**Background**

Our toy range has no aircraft that a child can fly in a living room. Beginners hit walls and furniture, and a bare propeller then breaks or hurts someone. We need a small radio-controlled toy quadcopter with prop guards. The transmitter and the USB charging lead already exist and are packed with it.

**Goals**

- Fly for 5 minutes on a charge, from a 3.7 V rechargeable supply, drawing about 10 W in a hover.
- Flip on command: at 3.7 V, lift at least a third more than its own weight.
- Recharge within 2 hours from the 5 V lead (micro-B plug).
- Answer the 2.4 GHz transmitter at 30 m.
- When it flies level into a wall, the airframe must touch first, never a turning blade.
- Let the pilot tell front from rear in a dim room.
- Survive falls of 1.5 m on to a hard floor.
- Propellers, motors and cell can be changed with a small screwdriver, without soldering.

**Constraints**

- 50,000 a year.
- Ready to fly, it fits a packing tray of 160 x 160 x 40 mm and weighs no more than 50 g.
- Toy safety to EN 71-1 and EN 62115. The cell may be reached only with a tool, and whatever fastens its compartment must stay attached when it is opened.
- Factory cost of at most 8 euros, without transmitter and lead.
- The maker is a toy moulder with its own toolroom. Its moulds open straight, without slides. Assembly is by hand at benches, with no wet glue and no welding of plastics.

# The design

## What the flight asks for

1. **Mass and thrust.** My budget is 19 g of mouldings, 11.4 g of motors, 7 g of cell, 3.2 g of board, 1.1 g of propellers and 2.4 g of small parts: 44 g. A third in reserve means 59 g of thrust, or 15 g a rotor. A 1.5 m fall brings 0.044 x 9.81 x 1.5 = 0.65 J, perhaps on one foot or ring.

2. **Cell.** I estimate 2.6 A in a hover, which is 9.6 W at 3.7 V. Five minutes take 217 mAh, so I buy a 250 mAh pouch of 6 x 20 x 32 mm. A 150 mAh cell would last 3.5 minutes. At 30C it gives 7.5 A, against about 5.5 A at full throttle.

## Four rings and a body in one square

3. **Spacing.** Rings of 56 mm stand 84 mm apart, so the aircraft is 140 mm square. Rings of 80 mm would fill the 160 mm tray and carry larger propellers, but leave a free circle of only 33 mm in the middle. The cell's diagonal alone is 38 mm, so seen from above its corners would overlap the rings. My layout leaves 63 mm.

4. **Guards.** Each is a closed, hollow ring, 6.8 mm high. A solid one would weigh 34 mm² x 156 mm x 0.9 mg/mm³ = 4.8 g; four would weigh as much as all my mouldings. A plain thin hoop is lighter still, but has no room for lights. The bore's radius is 22.25 mm and the propeller's 20.5 mm, which leaves 1.75 mm.

5. **Lights.** Strips of eight LEDs lie in the rings, green in front and blue behind. They shine through the 0.7 mm white wall.

## Turning the propellers

6. **Drive.** A brushed coreless 7 x 16 mm motor drives each propeller directly. Brushless motors last longer, but need six transistors each instead of one, 24 against 4; the cost aim rules them out. Gearing would add a gear pair and a shaft bearing to every rotor.

| Per rotor | Torque | Speed |
|---|---|---|
| Hover | 0.55 mN·m | 19,000 rpm |
| Full throttle, 1.3 A x 0.71 mN·m/A | 0.92 mN·m | 24,000 rpm |
| Driver limit, 3.55 A | 2.5 mN·m | near stall |

The motor's own bushes carry the thrust, about 20 g at most on a full cell. I estimate 68 g from all four at 3.7 V. Diagonal rotors turn alike, so that the aircraft can yaw without rolling.

7. **Propeller.** It has three PP blades, 0.8 to 0.9 mm thick. At 24,000 rpm a uniform blade sees 900 x 2513² x 0.0205² / 2 = 1.2 MPa; the narrower root brings that to about 2 MPa, and bending by the thrust adds about as much, still far below PP's yield. The hub's 0.95 ± 0.03 mm bore is pressed on the plain 1 mm shaft, with no screw to lose.

8. **Pods.** Three spokes carry a cap over each motor. A separate pod holds the motor from below and serves as the leg. Pods moulded on the frame would close the lead groove under the spoke, and a broken leg would cost the whole frame. Each pod snaps into three loops that hang from the cap. Their legs are 3 mm long and 0.48 mm thick, and bend 0.3 mm: 1.5 x 0.48 x 0.3 / 3² = 2.4% strain, which PP stands.

## Two shells and a locked cell

9. **Shells.** Both are PP with a 0.7 mm wall, for toughness and light. They part at the widest line, so both leave straight-opening moulds. The upper shell carries the bore wall, but for small shields on the spokes' ends, so no seam runs round inside the guards. Ten pegs locate it and eight 1.4 x 4 mm screws hold it. Snaps alone would save the screws, but a hard fall could spring such a thin rim open.

10. **Cell room.** A tray in the frame shuts the cell off from the board, with 0.5 mm free at each side and 0.7 mm at each end. A foam pad presses the cell to the roof and lets it swell. The door has two tongues and one screw. The screw's 1.15 mm waist turns freely in a 1.35 mm hole that its 1.7 mm thread cannot slip through, so it stays with the door.

## Four leads in every arm

11. **Leads.** Motor leads leave the can's bottom, climb the pod's hollow fin and follow the groove under the inner spoke. The plug passes a funnel in the ring's floor. In the arm, a 1.2 mm fork holds motor and light leads two by two, clear of the screw.

12. **Board.** One four-layer FR4 board, 0.8 mm thick, carries controller, six-axis sensor, radio, drivers and charger. The aerial is a 31 mm wire, a quarter wave at 2.4 GHz. Motor and light plugs are of different kinds, so they cannot be swapped. If a motor takes over 2 A for 0.2 s, all four stop.

## Making

- **Lower frame, PP:** injection moulded, gated on the hatch's rim. Grooves open downward, and the catch loops' eyes run out upward, so neither needs a slide.
- **Upper shell, PP:** injection moulded, gated at the crown.
- **Pods, PP, 200,000 a year:** injection moulded. Windows open at the foot let the cavity draw downward.
- **Door, ABS:** injection moulded; ABS is stiffer than PP for a plate held at its ends.
- **Propellers, PP:** one mould for each hand, shot in yellow and in black.
- **Flight board, FR4:** etched, populated and reflowed, with all surface-mounted parts on top.
- **Cell pad:** soft foam, self-adhesive on one face, cut on a steel-rule die.
- **Bought:** motors, cell, light strips, connectors, switch, micro-B socket, screws.

## Assembly and service

1. Press the motors into their pods, thread the plugs through the rings' funnels and snap the pods in.
2. Push in the light strips.
3. Lower the soldered and tested board, drive two screws and connect eight plugs.
4. Press on the upper shell and drive eight screws from below.
5. Insert the cell, join its plug outside the hatch and lay it in. Hook in the door with its pad and drive the screw.
6. Press on the propellers, each hand on its own diagonal.

The cell needs one screw undone. For a motor, pull the propeller, take off the upper shell, unplug the leads and release the pod.

## Against the brief

- **Size:** met, 140 x 140 x 35.5 mm in a tray of 160 x 160 x 40 mm.
- **Mass:** met on the budget, 44 g against 50 g. The stated mass and the flight figures are 44 g too: 39 g would leave out 5 g of the budget and put the lift at 68 / 39 = 1.74 times the weight, instead of 1.55.
- **Flight of 5 minutes, about 10 W:** to be tested. The estimate uses 87% of the cell, which leaves little for ageing. Once the cell has lost 14% it falls short; for longer service, the cell and its tray in the frame must grow.
- **Lift:** to be tested; 68 / 44 = 1.55 estimated.
- **Charge:** to be tested; 250 mAh at 0.2 A is 1.25 h, plus the tapering end, about 1.5 h.
- **Range of 30 m:** to be tested.
- **Wall contact:** met; the tips stay 7.5 mm inside the rings' outer edge. The rings are open above and below, and the blades' front edges rise 0.2 to 0.5 mm over them, so fingers from above can reach a blade. That hazard stays open. Pack and manual must warn users to keep fingers, eyes and hair away from turning propellers. Before release, the open rings must also pass the test to EN 71-1; if they fail, they need grilles, which aren't in the model yet.
- **Front and rear:** told apart by colour; brightness to be tested.
- **Falls:** to be tested. The cell housing clears the floor by only 1 mm and may strike too. If that does harm, the pods must be longer; the tray has 4.5 mm of height to spare.
- **Changing parts:** met for the cell; to be tested for propellers and motors. A hub may need 24 to 52 N to move, and three catches must be sprung to free a pod. If a small screwdriver can't do both, the hubs need a notch to lever in and the barbs a sloping underside.
- **Toy safety:** tool access and the retained screw are met, though the door itself comes off whole; tests to both standards are to be done.
- **Volume and tooling:** met for tooling; no mould needs a slide, and assembly takes no wet glue or welding. The 50,000 a year aren't shown: cavities, cycle times and bench hours have to be worked out.
- **Cost:** not costed. Brushed direct drive, slide-free moulds, one board and shared propeller moulds serve it. Parts, moulding and bench time must be added up against 8 euros before release.

Two more weak spots remain. The loosest hub is estimated to carry 24 N x 0.5 mm = 12 mN·m when new, well over the 2.5 mN·m peak, but PP relaxes under lasting strain, so its grip after long use is to be tested. Pressing a tight hub on at 52 N loads 1.8 mm² of rib under the motor: 29 MPa, close to PP's yield, and stretches the bore by 0.08 / 0.92 = 9%, about PP's yield strain. The 0.9 mm ribs must be made thicker and tested, and the bore's tolerance narrowed, which helps the loosest hub too.

design.py (build123d, millimetres) builds the pieces and their assembly, and ends with product, the parts list, where each made piece names the folder of its shop programs. Its other words: bodies: what moves as one, the first standing still; joins: how the copies of a body hold; joints: a tree, each at 0 in the pose drawn; holds_by: the pair that keeps a setting, or hand, or load; cables: drawn only; order: each copy with the way it comes from, and how far; show: about six seconds of the product at work; yearly: how many are made in a year; spec: the ratings, loads, sizes and flows of such a product; turn: leaves its place by turning; drives: what moves each axis; balances: it walks, flies, swims or balances; tolerances: datums, sizes and fits that matter, by piece. Part 1 of 2:

FILE: design.py
"""Ultradrone X14.0 a toy quadcopter with four lit guard rings. The nose points to -y."""
import math
from functools import cache

from build123d import *


# Layout
HALF = 42  # half the distance between neighbouring rotors
CORNERS = [(1, -1), (1, 1), (-1, 1), (-1, -1)]  # front left, rear left, rear right, front right
ARM_ANGLE = 40  # of each arm, from the x axis
SEAM = 24.5  # the two shells meet at their widest line
WALL = 0.7
DRAFT = 1
RIB_DRAFT = 0.6
LEAD_IN = 0.3

# Body: the left half of its outline at the seam, from nose to tail
OUTLINE = [(0, -33.5), (4, -32.4), (8, -29), (11.5, -24), (15, -18), (18, -12), (20, -4), (20.5, 5), (19.7, 14), (16.8, 22), (12, 28), (6.6, 31.5), (0, 33)]
APEX_Y = 5
CANOPY_H, CANOPY_FULL = 11, 2  # height, and how full the section is (2 is an ellipse)
BELLY_H, BELLY_FULL = 7, 2.6
BODY_LEAN = 0.03  # draft at the seam
FRONT_BLEND, REAR_BLEND, RING_BLEND = 5, 3, 2  # where the arms flow into body and rings
ARM_W, ARM_H, ARM_END = 15, 4.8, 44  # the end is measured from the rotor

# Guard rings
RING_R, BORE_R, RING_H, BORE_EDGE = 28, 22.25, 6.8, 1.1
RING_MID = RING_R - RING_H / 2
RING_BOTTOM, RING_TOP = SEAM - RING_H / 2, SEAM + RING_H / 2
FLOOR_R = BORE_R + WALL + 0.15  # the frame's ring floor ends just outside the shell's bore wall
LUG_R, LUG_ANGLE = FLOOR_R + WALL, 32  # the inner spoke's end, which backs both ends of the light strip
PEG_R, PEG_ANGLES = 25.6, (90, 270)
PEG_D, PEG_HOLE, PEG_FLAT, PEG_L, PEG_BOSS = 1.4, 1.35, 0.1, 1.9, 2.6  # a light press fit; three flats leave crush ribs between them
GUIDE_ANGLES, SPOKE_GUIDE = (14, 42, 167), 120  # to each side of the arm: ribs that seat the light strip
LIP_H, LIP_PLAY = 1.2, 0.1  # the guides and the body's tabs rise inside the shell's rim as a broken lip
TAB_L, TAB_POINTS = 2.6, OUTLINE[6:8]
PRY_W, PRY_H = 3, 0.6  # a notch under the seam, at the back of each ring
STOP_Y, STOP_END = 3.3, 25  # end stops of the light strip
PASS_X, PASS_L, PASS_W, PASS_CORNER, PASS_FLARE = 26.4, 4.3, 5.2, 0.8, 10  # a funnel for the motor's plug
COMB_X, COMB_Y, COMB_SLOT, COMB_TOOTH = 30.5, 1.5, 1.2, 1.5  # a fork in each arm nips its four leads, clear of screw and seam

# Spokes and motor caps
SPOKE_W, SPOKE_TOP, SPOKE_ROOT, SPOKE_GAP = 2.7, 24, 3.6, 0.15
SHIELD_W, SHIELD_TOP = 4.4, 25.2  # each spoke ends in a shield, flush in a notch of the bore wall
GROOVE_START, GROOVE_W = 4.4, SPOKE_W - 2 * WALL  # a groove under each spoke
WEBS, WEB_T = (8.6, 15), 0.8  # across the outer spokes' grooves: the pod's fins bear on them
NIBS, NIB_R = (13.5, 15.5, 18.5, 20.5), 0.35  # left and right by turns in the inner groove: they hold the leads while the pod goes on
CAP_R, CAP_UNDER, CAP_TOP, CAP_HOLE = 4.6, 23.6, 24.4, 4.4
LOOP_X, LOOP_W, EYE_W, LOOP_T, LOOP_FLARE = 4.52, 4.2, 1.9, 0.48, 0.08  # flat catch loops
LOOP_BOTTOM, CATCH_Z, SILL_T = 19.8, 20.6, 0.8
CAP_PLAY = 0.5  # over the can, which some makers build 16.5 long

# Pods
POD_R, POD_FOOT_R, POD_FLOOR = 4.5, 4.25, 0.8
POD_BORE, POD_BORE_DRAFT = 7.02, 0.5  # at its floor; the bore itself clears the can
SEAT_D, GRIP_ANGLE, GRIP_TOP = 6.9, 14, 20.5  # three straight ribs are the press fit for a 7 mm coreless motor's can
STAND_R, STAND_T, STAND_ANGLE = 2.4, 0.9, 22  # four ribs under the can take the push on a propeller, and leave the leads' side free
FIN_BLEND, FIN_HEEL = 0.6, 1.5
SOLE_R = 3.9
BARB_R, BARB_H, BARB_W = 4.9, 1.9, 1.6
BARB_PULL = 0.04  # the square barbs catch only when the spokes are sprung this far, which keeps the fins tight to them
BARB_Z = CATCH_Z - BARB_PULL
ROOT_PLAY = 0.15  # under the spokes' roots, so that the pod can be pressed past its catches
KEY_H, KEY_TIGHT = 0.7, 0.06  # a key on each fin is pressed into its spoke's groove
FIN_KEY, DUCT_KEY = (10.3, 13.3), (12.6, 22)  # from, to; the inner key covers the leads as far as the ring
WINDOW_W, WINDOW_TOP = 3.6, 12  # open at the foot
FIN_FOOT, FIN_KNEE, FIN_BEND, FIN_WRIST, FIN_TIP = (6.9, 2.5), (7.2, 14), (8.8, 18), (12.3, 19.9), (16, 20.4)  # radius, height
FIN_T, DUCT_T, DUCT_WALL = 0.75, 2.45, 0.75  # at the foot; the inner fin is a duct for the leads

# Battery housing, keel and switch step
BAY_W, BAY_L, BAY_Z, BAY_CORNER, BAY_TAPER, BAY_EDGE = 29.6, 42, 1, 2, 4, 1
KEEL = [(-29.5, 22), (-25.7, 6), (-20.7, 1.5), (-20.7, 22)]  # y, z
STEP_W, STEP_Y, STEP_L, STEP_CORNER = 22, 23.5, 12, 4
HATCH_W, HATCH_L, HATCH_Y, HATCH_CORNER, DOOR_GAP, DOOR_T = 23, 38.6, 0.5, 1.5, 0.15, 1.1
DOOR_TOP, HATCH_FRONT = BAY_Z + DOOR_T, HATCH_Y - HATCH_L / 2
TONGUE_X, TONGUE_W, TONGUE_L = 5.5, 5, 1.2  # two tongues hook the door over the hatch's front rim
FENCE_X, FENCE_H, FENCE_L = 9.95, 1.8, 32  # two ribs stiffen the door and keep the leads out of its joint
VENT_X, VENT_YS, VENT_W, VENT_L = 6.4, (15.7, 18), 1.1, 5  # behind the cell's pouch
COLUMN_YS, COLUMN_D = (-16.6, 18), 3  # take the board's screws, and the rear one the door's screw from below
REST_Y, REST_X = 9, 12.2  # ribs under the board
STAY_X, STAY_Y, STAY_T = 4.5, 27.7, 0.9  # ribs of frame and shell grip the board's tail behind socket and switch

# Screws: TAPPING 1.4x4, and a captive 1.7 x 8 for the door
SCREW_D, SCREW_L, HEAD_D, HEAD_H = 1.4, 4, 2.7, 1.16
PILOT_D, CLEAR_D, RECESS_D, BOSS_D = 1.1, 1.6, 3.1, 2.9
ARM_SCREW_X, ARM_SCREW_Y, ARM_SCREW_Z = 31, 2.5, 21.6
RING_SCREW_Z, PILOT_SPARE = 22.3, 0.5  # one screw closes each ring at its outermost point
PAD_D = RECESS_D + 2 * WALL + 0.1
DOOR_SCREW_D, DOOR_SCREW_L, DOOR_HEAD_D, DOOR_HEAD_H, WAIST_D, WAIST_L = 1.7, 8, 3.2, 1.3, 1.15, 4.5
KEEPER_D, DOOR_PILOT_D, DOOR_RECESS_D = 1.35, 1.35, 3.5  # the door's hole passes the waist and keeps the thread
DOOR_SCREW_Z = BAY_Z + DOOR_HEAD_H + 0.1
COLUMN_Z = DOOR_SCREW_Z + DOOR_T

# Motors: coreless 7 x 16
MOTOR_D, MOTOR_L, SHAFT_D, SHAFT_OUT, NOSE_D, MOTOR_CUP, LEAD_X = 7, 16, 1, 5, 2.5, 0.4, 1.4
END_CAP_D, END_CAP_H = 6, 1.6
MOTOR_TOP = CAP_UNDER - CAP_PLAY
MOTOR_BOTTOM = MOTOR_TOP - MOTOR_L

# Propellers
HUB_D, HUB_H, HUB_VENT, HUB_Z = 4.2, 4.3, 0.7, CAP_TOP + 0.4
HUB_BORE, HUB_DEPTH = 0.95, MOTOR_TOP + SHAFT_OUT - HUB_Z  # a press fit for the plain 1 mm shaft, whose end stops it
HUB_BAND = 0.03  # plus or minus on that bore, which alone holds the propeller; it is moulded on a ground core pin and gauged
PROP_R, BLADES, TIP_CORNER = 20.5, 3, 1.4
PROP_POSES = (90, 101, 79, 90)
BLADE_FRONT, BLADE_CAMBER = 1.3, 0.07  # the straight leading edge lies ahead of the axis; camber as a share of the width
# radius: width seen from above, height of the leading edge, pitch angle, thickness; the blades are as thin as the melt fills
BLADE_ROWS = {0.8: (2.9, 3.6, 16, 0.9), 5.7: (6.7, 3.6, 24, 0.9), PROP_R: (5.6, 3.3, 15, 0.8)}
AEROFOIL = [(0.04, 0.6), (0.15, 0.92), (0.35, 1), (0.7, 0.9), (1, 0.42)]  # share of the width, share of the thickness; the nose is round

# Light strips
STRIP_W, STRIP_T, STRIP_GAP, LEDS, LED_SIZE = 3, 0.2, 9.3, 8, (0.8, 2, 1.25)  # the gap in degrees to each side of the arm; 0805 LEDs
STRIP_Z, STRIP_PLAY = RING_SCREW_Z + WALL, 0.1

# Cell 602030, 32 long with its protection board, in a tray that opens downward
CELL_W, CELL_L, CELL_T, GUARD_L, GUARD_T = 20, 32, 6, 4, 3.6
CELL_Y, CELL_Z = -0.8, 8.4  # 2.7 above its plug
CELL_PLAY, END_PLAY = 0.5, 0.7  # at each side, and at each end
TRAY_W, TRAY_L = CELL_W + 2 * CELL_PLAY, CELL_L + 2 * END_PLAY
TRAY_ROOF, TRAY_RIM, TRAY_CORNER, STRAP_W = CELL_Z + CELL_T, CELL_Z + 1, 0.6, 4
FOAM_W, FOAM_L, FOAM_T, FOAM_CORNER, FOAM_Y = 6, 18, 8, 1, -1  # the pad is squeezed to 6.3, and leaves the cell room to swell

# Flight board and what is soldered to it
BOARD_Z, BOARD_T, BOARD_X = 21.5, 0.8, 13
BOARD_TOP = BOARD_Z + BOARD_T
BOARD_EDGE = [(3.5, -19.6), (9, -18), (BOARD_X, -13), (BOARD_X, 13), (9.6, 20), (9.6, 26.6), (7.4, 28.6)]
BOARD_CORNER = 1.2
MOTOR_SOCKET, LIGHT_SOCKET = (9.3, 10), (6.2, 15)
CHARGE_AT, SWITCH_AT, AERIAL_AT = (4.5, 26), (-4.9, 25.2), (2.1, -14)
AERIAL_HOLE, AERIAL_L = 0.6, 31
PIGTAIL_AT, PIGTAIL_HOLE = [(-4.4, 18.3), (-7.7, 18.3)], 1.15  # plus, minus
# Connectors: pitch, width, depth, height, the body's offset from the pins, pin, its tail behind the socket, mated height, the plug's head
MOTOR = dict(pitch=1.25, w=5.2, d=4, h=4.5, off=-0.2, pin=0.4, tail=0, mated=6, head=(4.3, 3.1))  # 1.25 mm power, surface mount
SMALL = dict(pitch=1.25, w=4.25, d=3.2, h=4.2, off=0.45, pin=0.32, tail=2, mated=5.7, head=(4.25, 3.2), hole=0.5)  # PicoBlade 1.25
POWER = dict(pitch=2, w=6, d=3.6, h=6, off=0.3, pin=1, tail=0, mated=9, head=(6, 3.6))  # BT2.0, both halves on leads
SOCKET_WALL, SOCKET_FLOOR, PIN_TAIL, KEY_W = 0.45, 1, 2, 1
SLEEVE_D, SLEEVE_L, POWER_AT = 1.7, 3, (-6.3, 4)  # over the solder cups; where the battery socket lies on the door
USB_SIZE, USB_MOUTH, USB_TONGUE, USB_DEPTH = (7.5, 2.5, 6), (6.9, 1.85), (5, 0.6), 3.5  # USB micro-B receptacle
USB_PINS, USB_PIN_HOLE = [(-1.3, 0.22), (-0.65, -0.78), (0, 0.22), (0.65, -0.78), (1.3, 0.22)], 0.44
USB_LEGS, USB_LEG_HOLE = [(-3.575, 0), (3.575, 0)], 1.35
SWITCH_SIZE, LEVER_SIZE, SWITCH_TRAVEL, SWITCH_PITCH, SWITCH_HOLE = (8.5, 3.7, 3.5), (2, 1.5, 4), 2, 2.5, 0.9
STEP_Z = BOARD_Z - USB_SIZE[2]
WIRE_D, CELL_WIRE_D = 0.6, 1.3  # 28 and 22 AWG in thin sleeves
ARCH_H, ARCH_L = 2, 3.2  # of a lead over its plug

UP = (Align.CENTER, Align.CENTER, Align.MIN)
DOWN = (Align.CENTER, Align.CENTER, Align.MAX)


def slope(degrees):
    return math.tan(math.radians(degrees))


def station(sx, sy):
    """A rotor's place on the floor, with x along its arm toward the body."""
    return Location((sx * HALF, sy * HALF, 0), math.degrees(math.atan2(-sy * slope(ARM_ANGLE), -sx)))


STATIONS = [station(*c) for c in CORNERS]
ARM_SCREWS = [station(sx, sy) * Pos(ARM_SCREW_X, sx * sy * ARM_SCREW_Y) for sx, sy in CORNERS]
RING_SCREWS = [s * Rot(0, 0, 180) * Pos(PEG_R, 0) for s in STATIONS]
BODY_PEGS = [Location((0, OUTLINE[0][1] + RING_R), -90), Location((0, OUTLINE[-1][1] - RING_R), 90)]  # nose and tail, as far inside the rim as in a ring
COLUMNS = [(0, y) for y in COLUMN_YS]
DOOR_SCREW_AT = COLUMNS[1]
CELL_SOCKET = Pos(*POWER_AT, DOOR_TOP + POWER["d"] / 2 - POWER["off"]) * Rot(90, 0, 0)
# Places on the board, whose underside is z = 0
MOTOR_SOCKETS, LIGHT_SOCKETS = ([Location((sx * x, sy * y, BOARD_T), 90 + 90 * sy) for sx, sy in CORNERS] for x, y in (MOTOR_SOCKET, LIGHT_SOCKET))
CHARGE_SOCKET, SWITCH = (Pos(*at) * Rot(180, 0, 0) for at in (CHARGE_AT, SWITCH_AT))
ON_BOARD = Pos(0, 0, BOARD_Z)


def turned(profile, angle=360):
    """The (radius, height) profile turned about z, evenly to both sides of +x."""
    with BuildPart() as part:
        with BuildSketch(Plane.XZ.rotated((0, 0, -angle / 2 if angle < 360 else 45))):
            Polygon(*profile, align=None)
        revolve(axis=Axis.Z, revolution_arc=angle)
    return part.part


def blade_of_draft(thick, z0, z1, reach=40):
    """A wall along x, this thick at z0, that grows with a rib's draft toward z1."""
    root = thick / 2 + abs(z1 - z0) * slope(RIB_DRAFT)
    with BuildPart() as wall:
        with BuildSketch(Plane.YZ):
            Polygon((-thick / 2, z0), (thick / 2, z0), (root, z1), (-root, z1), align=None)
        extrude(amount=reach, both=True)
    return wall.part


def rib(profile, thick, tip, root):
    """A drafted rib with this (x, z) profile, thinnest at the height of its tip."""
    with BuildPart() as part:
        with BuildSketch(Plane.XZ):
            Polygon(*profile, align=None)
        extrude(amount=thick + 1, both=True)
        add(blade_of_draft(thick, tip, root), mode=Mode.INTERSECT)
    return part.part


# The skin. side is 1 above the seam and -1 below; with an inset, each function gives the room inside.

@cache
def dome(side, inset=0):
    """Canopy or belly: the outline shrinks toward the apex, level by level."""
    height, full = (CANOPY_H, CANOPY_FULL) if side > 0 else (BELLY_H, BELLY_FULL)
    half = Edge.make_spline([Vector(*p) for p in OUTLINE], [Vector(1, 0), Vector(-1, 0)], scale=False)
    apex, steps, levels = Vector(0, APEX_Y), 24, (0, 10, 20, 30, 40, 50, 60, 70, 80, 87)
    rims = [(half @ (k / steps), half % (k / steps)) for k in range(steps + 1)]

    def point(rim, way, level):
        outer = []
        for angle in (level, level + 0.2):
            rise, spread = (f(math.radians(angle)) ** (2 / full) for f in (math.sin, math.cos))
            outer.append(apex + (rim - apex) * spread * (1 - BODY_LEAN * rise) + Vector(0, 0, height * rise))
        return outer[0] - way.cross(outer[1] - outer[0]).normalized() * inset

    def at_height(rim, way, z):
        low, high = 0, 89
        for _ in range(14):
            middle = (low + high) / 2
            low, high = (middle, high) if point(rim, way, middle).Z < z else (low, middle)
        return point(rim, way, low)

    contours = []
    for level in levels:
        z = max(point(*rims[steps // 2], level).Z, 0)
        points = [Vector(p.X, p.Y, SEAM + side * z) for p in (at_height(*rim, z) for rim in rims)]
        points += [Vector(-p.X, p.Y, p.Z) for p in points[-2:0:-1]]
        contours.append(Wire([Edge.make_spline(points, periodic=True, parameters=list(range(len(points) + 1)))]))
    return Solid.make_loft(contours)


def arm(side, inset=0):
    flat, r = (ARM_W - ARM_H) / 2, ARM_H / 2 - inset
    with BuildPart() as part:
        with BuildSketch(Plane.YZ.offset(RING_MID)):
            with BuildLine():
                Line((-flat - r, SEAM), (flat + r, SEAM))
                RadiusArc((flat + r, SEAM), (flat, SEAM + side * r), -side * r)
                Line((flat, SEAM + side * r), (-flat, SEAM + side * r))
                RadiusArc((-flat, SEAM + side * r), (-flat - r, SEAM), -side * r)
            make_face()
        extrude(amount=ARM_END - RING_MID)
    return part.part


def ring(side, inset=0):
    """Half a guard ring. The upper half carries the whole bore wall; the lower one is open toward it."""
    r = RING_H / 2 - inset
    crown, foot = SEAM + side * r, BORE_R + inset
    with BuildPart() as part:
        with BuildSketch(Plane.XZ.rotated((0, 0, 45))) as section:
            with BuildLine():
                RadiusArc((RING_MID + r, SEAM), (RING_MID, crown), -side * r)
                if side > 0:
                    skirt = [(foot, RING_BOTTOM), (RING_MID, RING_BOTTOM), (RING_MID, SEAM)]
                    Polyline((RING_MID, crown), (foot + (crown - RING_BOTTOM) * slope(DRAFT), crown), *skirt, (RING_MID + r, SEAM))
                else:
                    Polyline((RING_MID, crown), (FLOOR_R - inset, crown), (FLOOR_R - inset, SEAM), (RING_MID + r, SEAM))
            make_face()
            if side > 0:
                fillet(section.vertices().group_by(Axis.Y)[-1].sort_by(Axis.X)[0], BORE_EDGE - inset)
        revolve(axis=Axis.Z)
    return part.part


@cache
def hull(side, inset=0):
    """Body, arms and rings of one shell as a solid, blended into each other."""
    def off_seam(edges):
        return [e for e in edges if 0.1 < side * ((e @ 0.5).Z - SEAM) < RING_H / 2]

    with BuildPart() as guard:
        add([hoop := ring(side, inset), stem := arm(side, inset)])
        fillet(off_seam(new_edges(hoop, stem, combined=guard.part)), RING_BLEND + inset)
    with BuildPart() as whole:
        add(dome(side, inset))
        with Locations(*STATIONS):
            add(guard.part)
        for end, radius in ((-1, FRONT_BLEND), (1, REAR_BLEND)):
            body = whole.faces().filter_by(GeomType.BSPLINE).sort_by(SortBy.AREA)[-1]
            fillet([e for e in off_seam(body.edges()) if end * (e @ 0.5).Y > APEX_Y], radius + inset)
    return whole.part


def tub(width, length, corner, y, z, taper, inset):
    """A housing that hangs from the seam down to z."""
    with BuildPart() as part:
        for level in (z + inset, SEAM):
            grow = (level - z) * slope(taper) - inset
            with BuildSketch(Plane.XY.offset(level)), Locations((0, y)):
                RectangleRounded(width + 2 * grow, length + 2 * grow, corner + grow)
        loft(ruled=True)
        fillet(part.edges().group_by(Axis.Z)[0], BAY_EDGE - inset)
    return part.part


def housings(inset=0):
    return [tub(BAY_W, BAY_L, BAY_CORNER, 0, BAY_Z, BAY_TAPER, inset), tub(STEP_W, STEP_L, STEP_CORNER, STEP_Y, STEP_Z, 2 * DRAFT, inset)]


def spoke_bar(width, top, start, end):
    """A round-topped bar along x that stands on the level of the rings' bottom."""
    r = width / 2 - 2 * slope(2 * DRAFT)
    with BuildPart() as bar:
        with BuildSketch(Plane.YZ.offset(start)):
            with BuildLine():
                Polyline((-r, top - r), (-width / 2, RING_BOTTOM), (width / 2, RING_BOTTOM), (r, top - r))
                ThreePointArc((r, top - r), (0, top), (-r, top - r))
            make_face()
        extrude(amount=end - start)
    return bar.part


def shield_outline(gap=0):
    """A bar along x, as wide and high as the shield on a spoke's end, or with a gap as its notch."""
    half, top = SHIELD_W / 2 + gap, SHIELD_TOP + gap
    lean = (top - RING_BOTTOM) * slope(DRAFT)
    with BuildPart() as bar:
        with BuildSketch(Plane.YZ.offset(BORE_R - 1)) as section:
            Polygon((-half, RING_BOTTOM), (half, RING_BOTTOM), (half - lean, top), (lean - half, top), align=None)
            fillet(section.vertices().group_by(Axis.Y)[-1], 0.4 + gap)
        extrude(amount=LUG_R - BORE_R + 1)
    return bar.part


def spoke_notches():
    """The notches by which one bore wall straddles its spokes' shields."""
    with BuildPart() as notches:
        with PolarLocations(0, 3):
            add(shield_outline(SPOKE_GAP))
    return notches.part


def pilot(depth):
    """A core pin for a tapping screw, going up from z = 0, with its lead-in."""
    return turned([(0, 0), (PILOT_D / 2 + 0.2, 0), (PILOT_D / 2, LEAD_IN), (PILOT_D / 2, depth), (0, depth)])


def peg():
    """A peg on +x, with a rib to the outer wall as its shoulder. The skin cuts it to height."""
    tip, top, r = SEAM - PEG_L, SEAM + CANOPY_H / 2, PEG_D / 2
    with BuildPart() as part:
        with Locations((PEG_R, 0)):
            add(turned([(0, tip), (r - 0.2, tip), (r, tip + LEAD_IN), (r, SEAM), (r + 0.08, top), (0, top)]))
            with PolarLocations(r - PEG_FLAT, 3, 60), Locations((0, 0, SEAM)):
                Box(PEG_D, PEG_D, PEG_L, align=(Align.MIN, Align.CENTER, Align.MAX), mode=Mode.SUBTRACT)
        add(rib([(PEG_R, SEAM), (RING_R, SEAM), (RING_R, top), (PEG_R, top)], WALL, SEAM, top))
    return part.part


def boss(z, top):
    r = BOSS_D / 2
    return turned([(0, z), (r - 0.2, z), (r, z + 0.2), (r + 0.05, top), (0, top)])


def under_seam(radius):
    return turned([(0, RING_BOTTOM), (radius, RING_BOTTOM), (radius, SEAM), (0, SEAM)])


def ring_top_fittings():
    """Two pegs and a screw boss in one ring, each with a rib that holds the light strip down."""
    over = STRIP_Z + STRIP_W + 2 * STRIP_PLAY
    with BuildPart() as fittings:
        with Locations(*[Rot(0, 0, a) for a in PEG_ANGLES]):
            add(peg())
        with Locations((-PEG_R, 0)):
            add(boss(RING_SCREW_Z + WALL, RING_TOP))
        add(rib([(-RING_R, SEAM), (-PEG_R, SEAM), (-PEG_R, RING_TOP), (-RING_R, RING_TOP)], BOSS_D - 0.4, SEAM, RING_TOP))
        with Locations(*[Rot(0, 0, a) for a in (*PEG_ANGLES, 180)]):
            add(rib([(BORE_R, over), (PEG_R, over), (PEG_R, RING_TOP), (BORE_R, RING_TOP)], WALL + 0.1, over, RING_TOP))
        add(ring(1, WALL / 2) + under_seam(RING_R), mode=Mode.INTERSECT)
    return fittings.part


@cache
def make_upper_shell():
    boss_z, ceiling, crown = ARM_SCREW_Z + WALL, SEAM + ARM_H / 2 - WALL, SEAM + CANOPY_H
    stay = [(STAY_Y, BOARD_TOP), (BOARD_EDGE[-1][1], BOARD_TOP), (BOARD_EDGE[-1][1] + LEAD_IN, SEAM), (OUTLINE[-1][1], SEAM), (OUTLINE[-1][1], crown), (STAY_Y - LEAD_IN, crown)]
    with BuildPart() as canopy_fittings:
        with Locations(*BODY_PEGS):
            add(peg())
        with Locations(*[Location((x, 0), 90) for x in (-STAY_X, STAY_X)]):
            add(rib(stay, STAY_T, BOARD_TOP, crown))
        add(dome(1, WALL / 2) + under_seam(HALF), mode=Mode.INTERSECT)
    with BuildPart() as shell:
        add(hull(1))
        add(hull(1, WALL), mode=Mode.SUBTRACT)
        add(canopy_fittings.part)
        with Locations(*STATIONS):
            add(spoke_notches(), mode=Mode.SUBTRACT)
            add(ring_top_fittings())
        with Locations(*ARM_SCREWS):
            add(boss(boss_z, ceiling + WALL / 2))
        for places, z in ((ARM_SCREWS, ARM_SCREW_Z), (RING_SCREWS, RING_SCREW_Z)):
            with Locations(*places), Locations((0, 0, z + WALL)):
                add(pilot(SCREW_L - WALL + PILOT_SPARE), mode=Mode.SUBTRACT)
    return shell.part


def spoke_grooves():
    """The grooves under three spokes. The inner one runs on into the ring and carries the motor's leads; webs cross the others."""
    roof, low = SPOKE_TOP - WALL, RING_BOTTOM + KEY_H + 0.1
    with BuildPart() as grooves:
        add(spoke_bar(GROOVE_W, roof, GROOVE_START, RING_MID))
        with Locations(*[(x, (-1) ** k * GROOVE_W / 2) for k, x in enumerate(NIBS)]):
            add(turned([(0, low), (0.15, low), (NIB_R, low + LEAD_IN), (NIB_R, SPOKE_TOP), (0, SPOKE_TOP)]), mode=Mode.SUBTRACT)
        with Locations(Rot(0, 0, 120), Rot(0, 0, 240)):
            for start, end in zip((GROOVE_START, *[x + WEB_T / 2 for x in WEBS]), (*[x - WEB_T / 2 for x in WEBS], BORE_R + LEAD_IN)):
                add(spoke_bar(GROOVE_W, roof, start, end))
    return grooves.part


def behind_loop(side):
    """The room on the pod's side (-1) or the outer side (1) of a catch loop's inner face."""
    far = LOOP_X + 2 * side
    return rib([(LOOP_X, CAP_UNDER), (LOOP_X + LOOP_FLARE, LOOP_BOTTOM), (far, LOOP_BOTTOM), (far, CAP_UNDER)], LOOP_W, CAP_TOP, LOOP_BOTTOM)


@cache
def spider():
    """Three spokes with their shields, and the motor cap with its three catch loops."""
    foot, back, top, root = LOOP_X + LOOP_FLARE, LOOP_X + LOOP_T, CAP_TOP - 0.05, CAP_R - 1.5
    loop = [(root, CAP_UNDER), (LOOP_X, CAP_UNDER), (foot, LOOP_BOTTOM), (foot + SILL_T, LOOP_BOTTOM), (foot + SILL_T - 0.05, CATCH_Z), (back + 0.05, CATCH_Z), (back, top - 0.4), (back - 0.4, top), (root, top)]
    with BuildPart() as shield:
        add(turned([(BORE_R, RING_BOTTOM), (FLOOR_R + LEAD_IN, RING_BOTTOM), (FLOOR_R + LEAD_IN - 0.1, RING_TOP), (BORE_R + RING_H * slope(DRAFT), RING_TOP)], LUG_ANGLE))
        add(shield_outline(), mode=Mode.INTERSECT)
    with BuildPart() as part:
        with Locations((0, 0, CAP_UNDER)):
            Cylinder(CAP_R, CAP_TOP - CAP_UNDER, align=UP)
        fillet(part.edges().group_by(Axis.Z)[-1], 0.5)
        Hole(CAP_HOLE / 2, SEAM)
        with PolarLocations(0, 3, 60):
            add(rib(loop, LOOP_W, CAP_TOP, LOOP_BOTTOM))
            with Locations((LOOP_X, 0, CATCH_Z)):
                Box(2 * SILL_T, EYE_W, RING_H, align=(Align.MIN, Align.CENTER, Align.MIN), mode=Mode.SUBTRACT)
        with PolarLocations(0, 3):
            add([spoke_bar(SPOKE_W, SPOKE_TOP, GROOVE_START - 0.2, FLOOR_R), shield.part])
            with Locations((SPOKE_ROOT, 0, RING_BOTTOM)):  # the square root clocks the pod
                Box(CAP_R + 0.1 - SPOKE_ROOT, SPOKE_W, CAP_UNDER - RING_BOTTOM, align=(Align.MIN, Align.CENTER, Align.MIN))
        add(turned([(FLOOR_R, RING_BOTTOM), (LUG_R, RING_BOTTOM), (LUG_R - 0.05, SEAM), (LUG_R - LEAD_IN, SEAM + LEAD_IN), (FLOOR_R + 0.06, SEAM + LEAD_IN)], LUG_ANGLE))
    return part.part


def peg_socket():
    """A peg's socket on +x, joined to the outer wall. The skin cuts it to depth."""
    r, bottom = PEG_HOLE / 2, SEAM - PEG_L - 0.25
    with BuildPart() as socket:
        with BuildSketch(Plane.XY.offset(SEAM)):
            SlotCenterPoint((RING_R, 0), (PEG_R, 0), PEG_BOSS)
        extrude(amount=-BELLY_H, taper=-DRAFT)
        with Locations((PEG_R, 0)):
            add(turned([(0, bottom), (r, bottom), (r, SEAM - 0.15), (r + 0.15, SEAM), (0, SEAM)]), mode=Mode.SUBTRACT)
    return socket.part


def ring_fittings():
    """In one ring's channel: peg sockets, the screw's seat, and the light strip's guides and end stops. The strip springs out against the guides."""
    foot, start, slot, top = RING_BOTTOM + WALL / 2, FLOOR_R + 0.1, LUG_R + STRIP_T + STRIP_PLAY, SEAM + LIP_H
    guide = [(start, foot), (RING_R, foot), (RING_R, top), (slot + 0.6, top), (slot, top - 0.8), (slot, STRIP_Z), (start, STRIP_Z)]
    with BuildPart() as fittings:
        with Locations(*[Rot(0, 0, a) for a in PEG_ANGLES]):
            add(peg_socket())
        with Locations(*[Rot(0, 0, side * a) for a in (*GUIDE_ANGLES, SPOKE_GUIDE) for side in (-1, 1)]):
            add(rib(guide, WALL, top, foot))
        with Locations((-PEG_R, 0, foot)):
            Cylinder(PAD_D / 2, STRIP_Z - foot, align=UP)
        add(ring(-1, WALL / 2) + ring(1, WALL + LIP_PLAY), mode=Mode.INTERSECT)
        with Locations((0, -STOP_Y), (0, STOP_Y)):
            add(rib([(start, foot), (STOP_END, foot), (STOP_END - 0.1, SEAM), (start, SEAM)], WALL, SEAM, foot))
    return fittings.part


def comb():
    """A fork across an arm, with its slot on y = 0."""
    foot, top, half = SEAM - ARM_H / 2 + WALL / 2, SEAM + LIP_H, COMB_SLOT / 2
    tooth = [(half, foot), (half + COMB_TOOTH, foot), (half + COMB_TOOTH - 0.1, top), (half + 0.5, top), (half + 0.02, top - 0.6)]
    with BuildPart() as part:
        with Locations(Rot(0, 0, 90), Rot(0, 0, -90)):
            add(rib(tooth, WALL, top, foot))
    return part.part


def plug_funnel():
    with BuildPart() as funnel:
        with BuildSketch(Plane.XY.offset(STRIP_Z)), Locations((PASS_X, 0)):
            RectangleRounded(PASS_L, PASS_W, PASS_CORNER)
        extrude(amount=RING_BOTTOM - STRIP_Z - 0.1, taper=-PASS_FLARE)
    return funnel.part


def belly_fittings():
    """Peg sockets at nose and tail, and the tabs that rise inside the canopy's sides."""
    with BuildPart() as fittings:
        with Locations(*BODY_PEGS):
            add(peg_socket())
        for x, y in TAB_POINTS:
            inner, outer, foot, top = x - TAB_L, x - WALL - LIP_PLAY - 0.1, SEAM - BELLY_H, SEAM + LIP_H
            with Locations(Location((0, y), 0), Location((0, y), 180)):
                add(rib([(inner - 0.2, foot), (x, foot), (x, SEAM), (outer, SEAM), (outer - 0.5, top), (inner, top)], WALL, top, foot))
        add(dome(-1, WALL / 2) + Pos(0, 0, SEAM - RING_BOTTOM) * under_seam(HALF), mode=Mode.INTERSECT)
    return fittings.part


def bay_wall(half, z):
    """The middle of the battery housing's wall at this height."""
    return half + (z - BAY_Z) * slope(BAY_TAPER) - WALL / 2


def tray_block(wall):
    """The cell's room, or with a wall the tray's outside, from the roof down to the door."""
    with BuildPart() as block:
        for z in (DOOR_TOP, TRAY_ROOF + wall):
            grow = wall + (TRAY_ROOF - z) * slope(DRAFT)
            with BuildSketch(Plane.XY.offset(z)), Locations((0, CELL_Y)):
                RectangleRounded(TRAY_W + 2 * grow, TRAY_L + 2 * grow, TRAY_CORNER + grow)
        loft(ruled=True)
    return block.part


def cell_tray():
    """A smooth roof and skirt round the cell, shutting it off from the board. Six straps lead the cell in, and the door bears on their ends."""
    with BuildPart() as tray:
        with Locations((0, 0, TRAY_RIM)):
            Box(BAY_W, BAY_L, CELL_T, align=UP)
        with Locations((0, -REST_Y), (0, REST_Y), Rot(0, 0, 90)):
            add(blade_of_draft(STRAP_W, DOOR_TOP, TRAY_RIM))
        add(tray_block(WALL), mode=Mode.INTERSECT)
    return tray.part


def bay_rib(inner, half, top):
    """The outline of a rib on +x between the tray and the housing's wall, from the hatch's rim up to top."""
    floor, rim = BAY_Z + WALL / 2, COLUMN_Z
    return [(inner, DOOR_TOP), (inner + 0.5, floor), (bay_wall(half, floor) - 0.3, floor), (bay_wall(half, rim), rim), (bay_wall(half, top), top)]


def column(y, foot):
    with BuildPart() as part:
        with Locations((0, y, foot)):
            Cone(COLUMN_D / 2 + (BOARD_Z - foot) * slope(RIB_DRAFT), COLUMN_D / 2, BOARD_Z - foot, align=UP)
    return part.part


def column_pin(depth):
    """A column's bore for a board screw, from z = 0: the lead-in, then the pilot with a slow taper."""
    r = PILOT_D / 2
    return turned([(0, 0), (r + 0.2, 0), (r + 0.04, LEAD_IN), (r - 0.05, depth), (0, depth)])


def door_screw_pin():
    """The lower end of the rear column's bore: room for the screw's waist, then its pilot, up to the tray's roof."""
    wide, r, waist = DOOR_SCREW_D / 2 + 0.1, DOOR_PILOT_D / 2, DOOR_SCREW_Z + WAIST_L - LEAD_IN
    return turned([(0, COLUMN_Z), (wide + 0.05, COLUMN_Z), (wide, waist), (r, waist + LEAD_IN), (r, DOOR_SCREW_Z + DOOR_SCREW_L), (r - 0.1, TRAY_ROOF), (0, TRAY_ROOF)])


def screw_recess():
    """The room for a screw's head, below z = 0."""
    r = RECESS_D / 2
    return turned([(0, 0), (r, 0), (r + 0.1, -2 * HEAD_H), (0, -2 * HEAD_H)])


def boss_seat():
    """A screw's clearance hole above z = 0, and the dish over it in which the shell's boss stands."""
    r = BOSS_D / 2 + 0.05
    return turned([(0, 0), (CLEAR_D / 2, 0), (CLEAR_D / 2, WALL), (r - 0.15, WALL), (r, WALL + 0.2), (r + 0.2, WALL + 1), (0, WALL + 1)])


def open_recess(width, depth):
    """The room for a screw's head below z = 0, open toward +x."""
    with BuildPart() as recess:
        with BuildSketch():
            SlotCenterPoint((width / 2, 0), (0, 0), width)
        extrude(amount=-depth)
    return recess.part


def hatch(gap=0):
    with BuildSketch() as outline:
        with Locations((0, HATCH_Y)):
            RectangleRounded(HATCH_W - 2 * gap, HATCH_L - 2 * gap, HATCH_CORNER - gap)
    return outline.sketch


def door_seat(gap=0):
    """The outline of the door's raised screw seat, which runs out to its rear edge."""
    x, y = DOOR_SCREW_AT
    with BuildSketch() as outline:
        SlotCenterPoint((x, 1.2 * y), (x, y), DOOR_RECESS_D + 2 * (DOOR_T + DOOR_GAP - gap))
        add(hatch(gap), mode=Mode.INTERSECT)
    return outline.sketch


def door_room():
    with BuildPart() as room:
        extrude(hatch(), amount=DOOR_TOP)
        extrude(door_seat(), amount=COLUMN_Z)
    return room.part


@cache
def make_lower_frame():
    lug, roof, side, front = BOARD_X + DOOR_GAP, TRAY_ROOF + WALL / 2, TRAY_W / 2 + WALL / 2, TRAY_L / 2 - CELL_Y + WALL / 2
    rest = [*bay_rib(side + 0.3, BAY_W / 2, BOARD_TOP), (lug + LEAD_IN, BOARD_TOP), (lug, BOARD_TOP - LEAD_IN), (lug, BOARD_Z), (REST_X + 0.15, BOARD_Z), (REST_X, roof), (side, roof)]
    front_web = [*bay_rib(front + 0.3, BAY_L / 2, BOARD_Z - 2), (front - 0.2, BOARD_Z - 2), (front - 0.2, roof), (front, roof)]
    rear_web = [*bay_rib(COLUMN_YS[1] + 1.2, BAY_L / 2, STEP_Z + WALL), (COLUMN_YS[1] + 1.2, STEP_Z + WALL)]
    step_floor, step_end = STEP_Z + WALL / 2, STEP_Y + STEP_L / 2 - WALL / 2
    stay = [(STAY_Y, step_floor), (step_end - 0.2, step_floor), (step_end + 0.1, BOARD_Z), (STAY_Y + 0.1, BOARD_Z)]
    with BuildPart() as frame:
        add([hull(-1), *housings(), rib(KEEL, WALL, BAY_Z, SEAM).rotate(Axis.Z, 90)])
        with Locations(*ARM_SCREWS), Locations((0, 0, ARM_SCREW_Z - HEAD_H)):
            Cone(PAD_D / 2, PAD_D / 2 + 0.1, SEAM - 1 - ARM_SCREW_Z + HEAD_H, align=UP)
        add([hull(-1, WALL), *housings(WALL)], mode=Mode.SUBTRACT)
        add(belly_fittings())
        # rings, spokes and the leads' way
        with Locations(*STATIONS):
            add([spider(), ring_fittings()])
            add([spoke_grooves(), plug_funnel()], mode=Mode.SUBTRACT)
        with Locations(*[s * Pos(COMB_X, -sx * sy * COMB_Y) for s, (sx, sy) in zip(STATIONS, CORNERS)]):
            add(comb())
        with Locations(*[(sx * HALF, sy * HALF + RING_R, SEAM) for sx, sy in CORNERS]):
            Box(PRY_W, 3 * WALL, PRY_H, align=DOWN, mode=Mode.SUBTRACT)
        # screw seats in arms and rings; the shell's bosses pilot in them
        for places, z, recess in ((ARM_SCREWS, ARM_SCREW_Z, screw_recess()), (RING_SCREWS, RING_SCREW_Z, open_recess(RECESS_D, 2 * HEAD_H))):
            with Locations(*places), Locations((0, 0, z)):
                add([recess, boss_seat()], mode=Mode.SUBTRACT)
        # cell tray, board rests, columns and hatch
        add([cell_tray(), column(COLUMN_YS[0], roof), column(COLUMN_YS[1], COLUMN_Z)])
        with Locations(*[Location((0, y, 0), turn) for y in (-REST_Y, REST_Y) for turn in (0, 180)]):
            add(rib(rest, WALL, BOARD_TOP, BAY_Z))
        add(rib(front_web, WALL, BOARD_Z - 2, BAY_Z), rotation=(0, 0, -90))
        add(rib(rear_web, WALL, STEP_Z + WALL, BAY_Z), rotation=(0, 0, 90))
        with Locations(*[Location((x, 0), 90) for x in (-STAY_X, STAY_X)]):
            add(rib(stay, STAY_T, BOARD_Z, STEP_Z))
        add([tray_block(0), door_room(), Pos(*DOOR_SCREW_AT) * door_screw_pin()], mode=Mode.SUBTRACT)
        for y, floor in zip(COLUMN_YS, (TRAY_ROOF + WALL, TRAY_ROOF)):
            add(Pos(0, y, BOARD_Z) * Rot(180, 0, 0) * column_pin(BOARD_Z - floor), mode=Mode.SUBTRACT)
        # switch slot, and the window that takes side loads on the charge socket
        with BuildSketch(Plane.XY.offset(STEP_Z)):
            with Locations(SWITCH_AT):
                RectangleRounded(LEVER_SIZE[0] + SWITCH_TRAVEL + 1, LEVER_SIZE[1] + 1, 0.4)
            with Locations(CHARGE_AT):
                RectangleRounded(USB_SIZE[0] + 0.4, USB_SIZE[1] + 0.4, 0.5)
        extrude(amount=WALL + 1, mode=Mode.SUBTRACT)
    return frame.part


def fin_sweep(inset=0):
    """What the fins' edge, with its gusset under the spoke, sweeps round the pod."""
    foot, knee = (FIN_FOOT[0] - inset, FIN_FOOT[1] + inset), (FIN_KNEE[0] - inset, FIN_KNEE[1])
    bend, wrist = (FIN_BEND[0] - 0.8 * inset, FIN_BEND[1] + 0.6 * inset), (FIN_WRIST[0] - 0.3 * inset, FIN_WRIST[1] + inset)
    tip = [(wrist[0], RING_BOTTOM)] if inset else [FIN_TIP, (FIN_TIP[0], RING_BOTTOM)]
    sole = [(0, foot[1])] if inset else [(0, 0), (SOLE_R, 0)]
    with BuildPart() as part:
        with BuildSketch(Plane.XZ.rotated((0, 0, 60))) as side:
            with BuildLine():
                Polyline(wrist, *tip, (0, RING_BOTTOM), *sole, foot, knee)
                ThreePointArc(knee, bend, wrist)
            make_face()
            fillet(side.vertices().sort_by_distance(foot)[0], FIN_HEEL - inset)
        revolve(axis=Axis.Z)
    return part.part


def fin_plate(thick):
    end = FIN_TIP[0] + 1
    return rib([(1, 0), (end, 0), (end, RING_BOTTOM), (1, RING_BOTTOM)], thick, 0, RING_BOTTOM)


def duct():
    return fin_plate(DUCT_T - 2 * DUCT_WALL) & fin_sweep(DUCT_WALL)


def pod_bore():
    mouth = POD_BORE / 2 + (MOTOR_TOP - POD_FLOOR) * slope(POD_BORE_DRAFT)
    with BuildPart() as bore:
        add(turned([(0, POD_FLOOR), (POD_BORE / 2, POD_FLOOR), (mouth, MOTOR_TOP - LEAD_IN), (mouth + 0.12, MOTOR_TOP), (0, MOTOR_TOP)]))
        with PolarLocations(0, 3, 60):
            add(turned([(SEAT_D / 2, 0), (POD_R, 0), (POD_R, GRIP_TOP + 2), (SEAT_D / 2, GRIP_TOP)], GRIP_ANGLE), mode=Mode.SUBTRACT)
    return bore.part


def pod_window():
    with BuildPart() as window:
        with BuildSketch(Plane.YZ):
            Trapezoid(WINDOW_W + 0.4, WINDOW_TOP, 90 - DRAFT, align=(Align.CENTER, Align.MIN))
        extrude(amount=POD_R + 1)
        Cone(SEAT_D / 2 - 0.15, SEAT_D / 2 - 0.03, WINDOW_TOP, align=UP, mode=Mode.SUBTRACT)
    return window.part


def pod_slots():
    with BuildPart() as slots:
        with PolarLocations(0, 3), Locations((POD_R, 0, RING_BOTTOM - ROOT_PLAY)):
            Box(POD_R, SPOKE_W + 0.2, RING_H, align=UP)
    return slots.part


def fin_key(start, end):
    half, straight = (GROOVE_W + KEY_TIGHT) / 2, RING_BOTTOM + KEY_H - 0.25
    flank = [(half, RING_BOTTOM), (half - 0.02, straight), (half - 0.2, RING_BOTTOM + KEY_H)]
    with BuildPart() as key:
        with BuildSketch(Plane.YZ.offset(start)):
            Polygon(*flank, *[(-y, z) for y, z in flank[::-1]], align=None)
        extrude(amount=end - start)
    return key.part


def barb():
    root = POD_R - 0.25
    with BuildPart() as part:
        with BuildSketch(Plane.XZ):
            Polygon((root, BARB_Z), (BARB_R, BARB_Z), (BARB_R, BARB_Z + 0.45), (root, BARB_Z + BARB_H), align=None)
        extrude(amount=BARB_W / 2, both=True)
    return part.part


@cache
def make_motor_pod():
    with BuildPart() as pod:
        Cone(POD_FOOT_R, POD_R, RING_BOTTOM, align=UP, rotation=(0, 0, 45))
        add(fin_plate(DUCT_T))
        with Locations(Rot(0, 0, 120), Rot(0, 0, 240)):
            add(fin_plate(FIN_T))
        fillet([e for e in pod.faces().filter_by(GeomType.CONE).edges() if e.geom_type not in (GeomType.LINE, GeomType.CIRCLE)], FIN_BLEND)
        add(fin_sweep(), mode=Mode.INTERSECT)
        add(turned([(0, RING_BOTTOM), (POD_R - 0.02, RING_BOTTOM), (POD_R - 0.06, MOTOR_TOP), (0, MOTOR_TOP)]))  # three tongues, once it is slotted
        add([pod_bore(), duct()], mode=Mode.SUBTRACT)
        with Locations(Rot(0, 0, 120), Rot(0, 0, 240)):
            add(fin_key(*FIN_KEY))
            with Locations(Rot(0, 0, -STAND_ANGLE), Rot(0, 0, STAND_ANGLE)):
                wall = (POD_BORE + WALL) / 2
                add(rib([(STAND_R, POD_FLOOR / 2), (wall, POD_FLOOR / 2), (wall, MOTOR_BOTTOM), (STAND_R + 0.1, MOTOR_BOTTOM)], STAND_T, MOTOR_BOTTOM, 0))
        add(fin_key(*DUCT_KEY))
        add(pod_slots(), mode=Mode.SUBTRACT)
        with PolarLocations(0, 3, 60):
            add(pod_window(), mode=Mode.SUBTRACT)
            add(barb())
    return pod.part


def door_recess():
    """Room for the head of the door's screw, open toward its end."""
    depth = DOOR_SCREW_Z - BAY_Z
    return Location((*DOOR_SCREW_AT, depth), 90) * open_recess(DOOR_RECESS_D, depth)


@cache
def make_battery_door():
    edge, under, tip = HATCH_FRONT + DOOR_GAP, WALL + 0.05, HATCH_FRONT - TONGUE_L
    tongue = [(tip, under + 0.2), (tip + 0.4, under), (edge + DOOR_T, under), (edge + 2 * DOOR_T, DOOR_T), (edge + 0.5, under + DOOR_T), (tip, under + DOOR_T)]
    with BuildPart() as door:
        extrude(hatch(DOOR_GAP), amount=DOOR_T)
        chamfer(door.edges().group_by(Axis.Z)[-1], LEAD_IN)
        extrude(door_seat(DOOR_GAP), amount=COLUMN_Z - BAY_Z)
        add(door_recess(), mode=Mode.SUBTRACT)
        with Locations(DOOR_SCREW_AT):
            Hole(KEEPER_D / 2, COLUMN_Z)
        with BuildSketch():
            with Locations(*[(side * VENT_X, y) for side in (-1, 1) for y in VENT_YS]):
                SlotOverall(VENT_L, VENT_W)
        extrude(amount=DOOR_T, mode=Mode.SUBTRACT)
        with BuildSketch(Plane.XY.offset(DOOR_T)):
            with GridLocations(2 * FENCE_X, 0, 2, 1):
                RectangleRounded(DOOR_T, FENCE_L, 0.3)
        extrude(amount=FENCE_H, taper=DRAFT)
        for x in (-TONGUE_X, TONGUE_X):
            with BuildSketch(Plane.YZ.offset(x)):
                Polygon(*tongue, align=None)
            extrude(amount=TONGUE_W / 2, both=True)
    return door.part


def camber_point(radius, share, lift=0):
    """The (y, z) of a blade's mean line, this share of its width behind the leading edge, lifted by a share of its thickness."""
    width, height, pitch, thick = BLADE_ROWS[radius]
    return BLADE_FRONT - share * width, height + share * width * (4 * BLADE_CAMBER * (1 - share) - slope(pitch)) + lift * thick


@cache
def make_propeller_ccw():
    with BuildPart() as blade:
        for radius in BLADE_ROWS:
            nose, steps = camber_point(radius, 0), [0, *[math.sqrt(share) for share, _ in AEROFOIL]]
            back, face = ([camber_point(radius, share, side * thick / 2) for share, thick in AEROFOIL] for side in (1, -1))
            with BuildSketch(Plane.YZ.offset(radius)):
                with BuildLine():
                    for points in (back, face):
                        add(Edge.make_spline([Vector(p) for p in (nose, *points)], parameters=steps))
                    Line(back[-1], face[-1])
                make_face()
        loft(ruled=True)
        with BuildSketch(Plane.XY.offset(-1)) as plan:
            rear = camber_point(PROP_R, 1)[0]
            Polygon((0, BLADE_FRONT + 0.1), (0, -PROP_R), (PROP_R - 2 * TIP_CORNER, rear - 1), (PROP_R - 0.6, rear), (PROP_R, BLADE_FRONT + 0.1), align=None)
            fillet(plan.vertices().sort_by(Axis.X)[-2:], TIP_CORNER)
        extrude(amount=HUB_H + 2, mode=Mode.INTERSECT)
    with BuildPart() as propeller:
        Cylinder(HUB_D / 2, HUB_H, align=UP)
        fillet(propeller.edges().group_by(Axis.Z)[-1], 0.3)
        with PolarLocations(0, BLADES):
            add(blade.part)
        r = HUB_BORE / 2
        add(turned([(0, 0), (r + LEAD_IN, 0), (r, LEAD_IN), (r, HUB_DEPTH), (HUB_VENT / 2, HUB_DEPTH), (HUB_VENT / 2, HUB_H), (0, HUB_H)]), mode=Mode.SUBTRACT)
    return propeller.part


@cache
def make_propeller_cw():
    with BuildPart() as propeller:
        add(make_propeller_ccw())
        mirror(about=Plane.XZ, mode=Mode.REPLACE)
    return propeller.part


def make_cell_pad():
    with BuildPart() as pad:
        with BuildSketch():
            RectangleRounded(FOAM_W, FOAM_L, FOAM_CORNER)
        extrude(amount=FOAM_T)
    return pad.part


def pins(place, pitch, count=2):
    """Where a row of pins meets the board."""
    return [tuple((place * Pos((k - (count - 1) / 2) * pitch, 0)).position)[:2] for k in range(count)]

def board_outline():
    with BuildSketch() as outline:
        Polygon(*BOARD_EDGE, *[(-x, y) for x, y in BOARD_EDGE[::-1]], align=None)
        fillet(outline.vertices(), BOARD_CORNER)
    return outline.sketch


def make_flight_board():
    holes = [(CLEAR_D, COLUMNS), (AERIAL_HOLE, [AERIAL_AT]), (PIGTAIL_HOLE, PIGTAIL_AT), (SWITCH_HOLE, pins(SWITCH, SWITCH_PITCH, 3))]
    holes += [(SMALL["hole"], pins(place, SMALL["pitch"])) for place in LIGHT_SOCKETS]
    holes += [(d, [CHARGE_SOCKET * Pos(*p) for p in points]) for d, points in ((USB_PIN_HOLE, USB_PINS), (USB_LEG_HOLE, USB_LEGS))]
    with BuildPart() as board:
        extrude(board_outline(), amount=BOARD_T)
        for d, places in holes:
            with Locations(*places):
                Hole(d / 2, 2 * BOARD_T)
    return board.part


# Bought parts

def make_motor_can():
    with BuildPart() as can:
        Cylinder(MOTOR_D / 2, MOTOR_L, align=DOWN)
        fillet(can.edges().group_by(Axis.Z)[-1], 0.4)
        Cylinder(NOSE_D / 2, 0.5, align=UP)  # front bush
        with Locations((0, 0, -MOTOR_L)):  # the brush cap lies inside the rolled rim
            Cylinder(END_CAP_D / 2, MOTOR_CUP + END_CAP_H, align=UP, mode=Mode.SUBTRACT)
        with Locations((0, 0, 0.5)):
            Cylinder(SHAFT_D / 2 + 0.03, MOTOR_L - 2.4, align=DOWN, mode=Mode.SUBTRACT)
    return can.part


def make_motor_end_cap():
    with BuildPart() as cap:
        with Locations((0, 0, MOTOR_CUP - MOTOR_L)):
            Cylinder(END_CAP_D / 2, END_CAP_H, align=UP)
    return cap.part


def make_motor_shaft():
    with BuildPart() as shaft:
        with Locations((0, 0, SHAFT_OUT)):
            Cylinder(SHAFT_D / 2, SHAFT_OUT + MOTOR_L - 3, align=DOWN)
        chamfer(shaft.edges().group_by(Axis.Z)[-1], 0.1)
    return shaft.part


def make_light_strip():
    with BuildPart() as strip:
        band = [(LUG_R, 0), (LUG_R + STRIP_T, 0), (LUG_R + STRIP_T, STRIP_W), (LUG_R, STRIP_W)]
        add(turned(band, 360 - 2 * STRIP_GAP), rotation=(0, 0, 180))
        with PolarLocations(LUG_R + LED_SIZE[0] / 2 + STRIP_T / 2, LEDS, 180 / LEDS), Locations((0, 0, STRIP_W / 2)):
            Box(*LED_SIZE)
    return strip.part


def make_cell_pouch():
    with BuildPart() as cell:
        with Locations((0, -GUARD_L / 2)):
            Box(CELL_W, CELL_L - GUARD_L, CELL_T, align=UP)
        fillet(cell.edges().filter_by(Axis.Y), 1.8)
        fillet(cell.faces().sort_by(Axis.Y)[0].edges(), 0.8)
    return cell.part


def make_cell_guard():
    with BuildPart() as guard:
        with Locations((0, (CELL_L - GUARD_L) / 2, CELL_T / 2)):
            Box(CELL_W - 2, GUARD_L, GUARD_T)
        fillet(guard.faces().sort_by(Axis.Y)[-1].edges(), 0.5)
    return guard.part


def plug_nose(kind):
    """The keyed outline that a plug and its socket share."""
    with BuildSketch(Plane.XY.offset(SOCKET_FLOOR)) as nose:
        with Locations((0, kind["off"])):
            Rectangle(kind["w"] - 2 * SOCKET_WALL, kind["d"] - 2 * SOCKET_WALL)
            with Locations((0, math.copysign(kind["d"] / 2 - SOCKET_WALL, kind["off"]))):
                Rectangle(KEY_W, 2 * SOCKET_WALL)
    return nose.sketch


def make_socket(kind):
    with BuildPart() as socket:
        with Locations((0, kind["off"])):
            Box(kind["w"], kind["d"], kind["h"], align=UP)
        extrude(plug_nose(kind), amount=kind["h"], mode=Mode.SUBTRACT)
        with Locations((0, 0, -kind["tail"])), GridLocations(kind["pitch"], 0, 2, 1):
            Cylinder(kind["pin"] / 2, kind["tail"] + kind["h"] - 1, align=UP)
    return socket.part


def make_plug(kind):
    with BuildPart() as plug:
        extrude(plug_nose(kind), amount=kind["h"] - SOCKET_FLOOR)
        with Locations((0, kind["off"], kind["h"])):
            Box(*kind["head"], kind["mated"] - kind["h"], align=UP)
        with GridLocations(kind["pitch"], 0, 2, 1):
            Cylinder(kind["pin"] / 2, kind["h"] - 0.5, align=UP, mode=Mode.SUBTRACT)
    return plug.part


def make_battery_socket():
    with BuildPart() as socket:
        add(make_socket(POWER))
        with GridLocations(POWER["pitch"], 0, 2, 1):
            Cylinder(SLEEVE_D / 2, SLEEVE_L, align=DOWN)
    return socket.part


def make_battery_plug():
    with BuildPart() as plug:
        add(make_plug(POWER))
        with Locations((0, 0, POWER["mated"])), GridLocations(POWER["pitch"], 0, 2, 1):
            Cylinder(SLEEVE_D / 2, SLEEVE_L, align=UP)
    return plug.part


def make_charge_socket():
    width, depth, height = USB_SIZE
    with BuildPart() as socket:
        with BuildSketch():
            RectangleRounded(width, depth, 0.5)
        extrude(amount=height)
        with BuildSketch(Plane.XY.offset(height)) as mouth:
            Rectangle(*USB_MOUTH)
            chamfer(mouth.vertices().group_by(Axis.Y)[0], 0.7)
            with Locations((0, 0.3)):
                Rectangle(*USB_TONGUE, mode=Mode.SUBTRACT)
        extrude(amount=-USB_DEPTH, mode=Mode.SUBTRACT)
        with Locations(*USB_PINS):
            Cylinder(USB_PIN_HOLE / 2 - 0.08, PIN_TAIL - 0.5, align=DOWN)
        with Locations(*USB_LEGS):
            Box(0.3, USB_LEG_HOLE - 0.25, PIN_TAIL - 0.5, align=DOWN)
    return socket.part


def make_switch_body():
    with BuildPart() as body:
        Box(*SWITCH_SIZE, align=UP)
        with Locations((0, 0, SWITCH_SIZE[2])):
            Box(LEVER_SIZE[0] + SWITCH_TRAVEL + 0.2, LEVER_SIZE[1] + 0.2, 1, align=DOWN, mode=Mode.SUBTRACT)
        with GridLocations(SWITCH_PITCH, 0, 3, 1):
            Box(0.6, 0.4, PIN_TAIL, align=DOWN)
    return body.part


def make_switch_lever():
    with BuildPart() as lever:
        with Locations((-SWITCH_TRAVEL / 2, 0, SWITCH_SIZE[2] - 0.95)):
            Box(LEVER_SIZE[0], LEVER_SIZE[1], LEVER_SIZE[2] + 0.95, align=UP)
    return lever.part


def cross_recess(z):
    """Size 00, in a head whose top is at z."""
    with BuildPart() as recess:
        with Locations((0, 0, z)), PolarLocations(0, 2, angular_range=180):
            Box(1.5, 0.35, 0.7, align=DOWN)
    return recess.part


def make_screw():
    r, head = SCREW_D / 2, HEAD_D / 2
    with BuildPart() as screw:
        add(turned([(0, -SCREW_L), (0.15, -SCREW_L), (r, 1.1 - SCREW_L), (r, 0), (head, 0), (head, 0.65), (head - 0.4, HEAD_H), (0, HEAD_H)]))
        add(cross_recess(HEAD_H), mode=Mode.SUBTRACT)
    return screw.part


def make_door_screw():
    r, waist, head = DOOR_SCREW_D / 2, WAIST_D / 2, DOOR_HEAD_D / 2
    shank = [(0, -DOOR_SCREW_L), (r - 0.3, -DOOR_SCREW_L), (r, 0.4 - DOOR_SCREW_L), (r, -WAIST_L), (waist, -WAIST_L), (waist, 0)]
    with BuildPart() as screw:
        add(turned([*shank, (head, 0), (head, 0.75), (head - 0.45, DOOR_HEAD_H), (0, DOOR_HEAD_H)]))
        add(cross_recess(DOOR_HEAD_H), mode=Mode.SUBTRACT)
    return screw.part
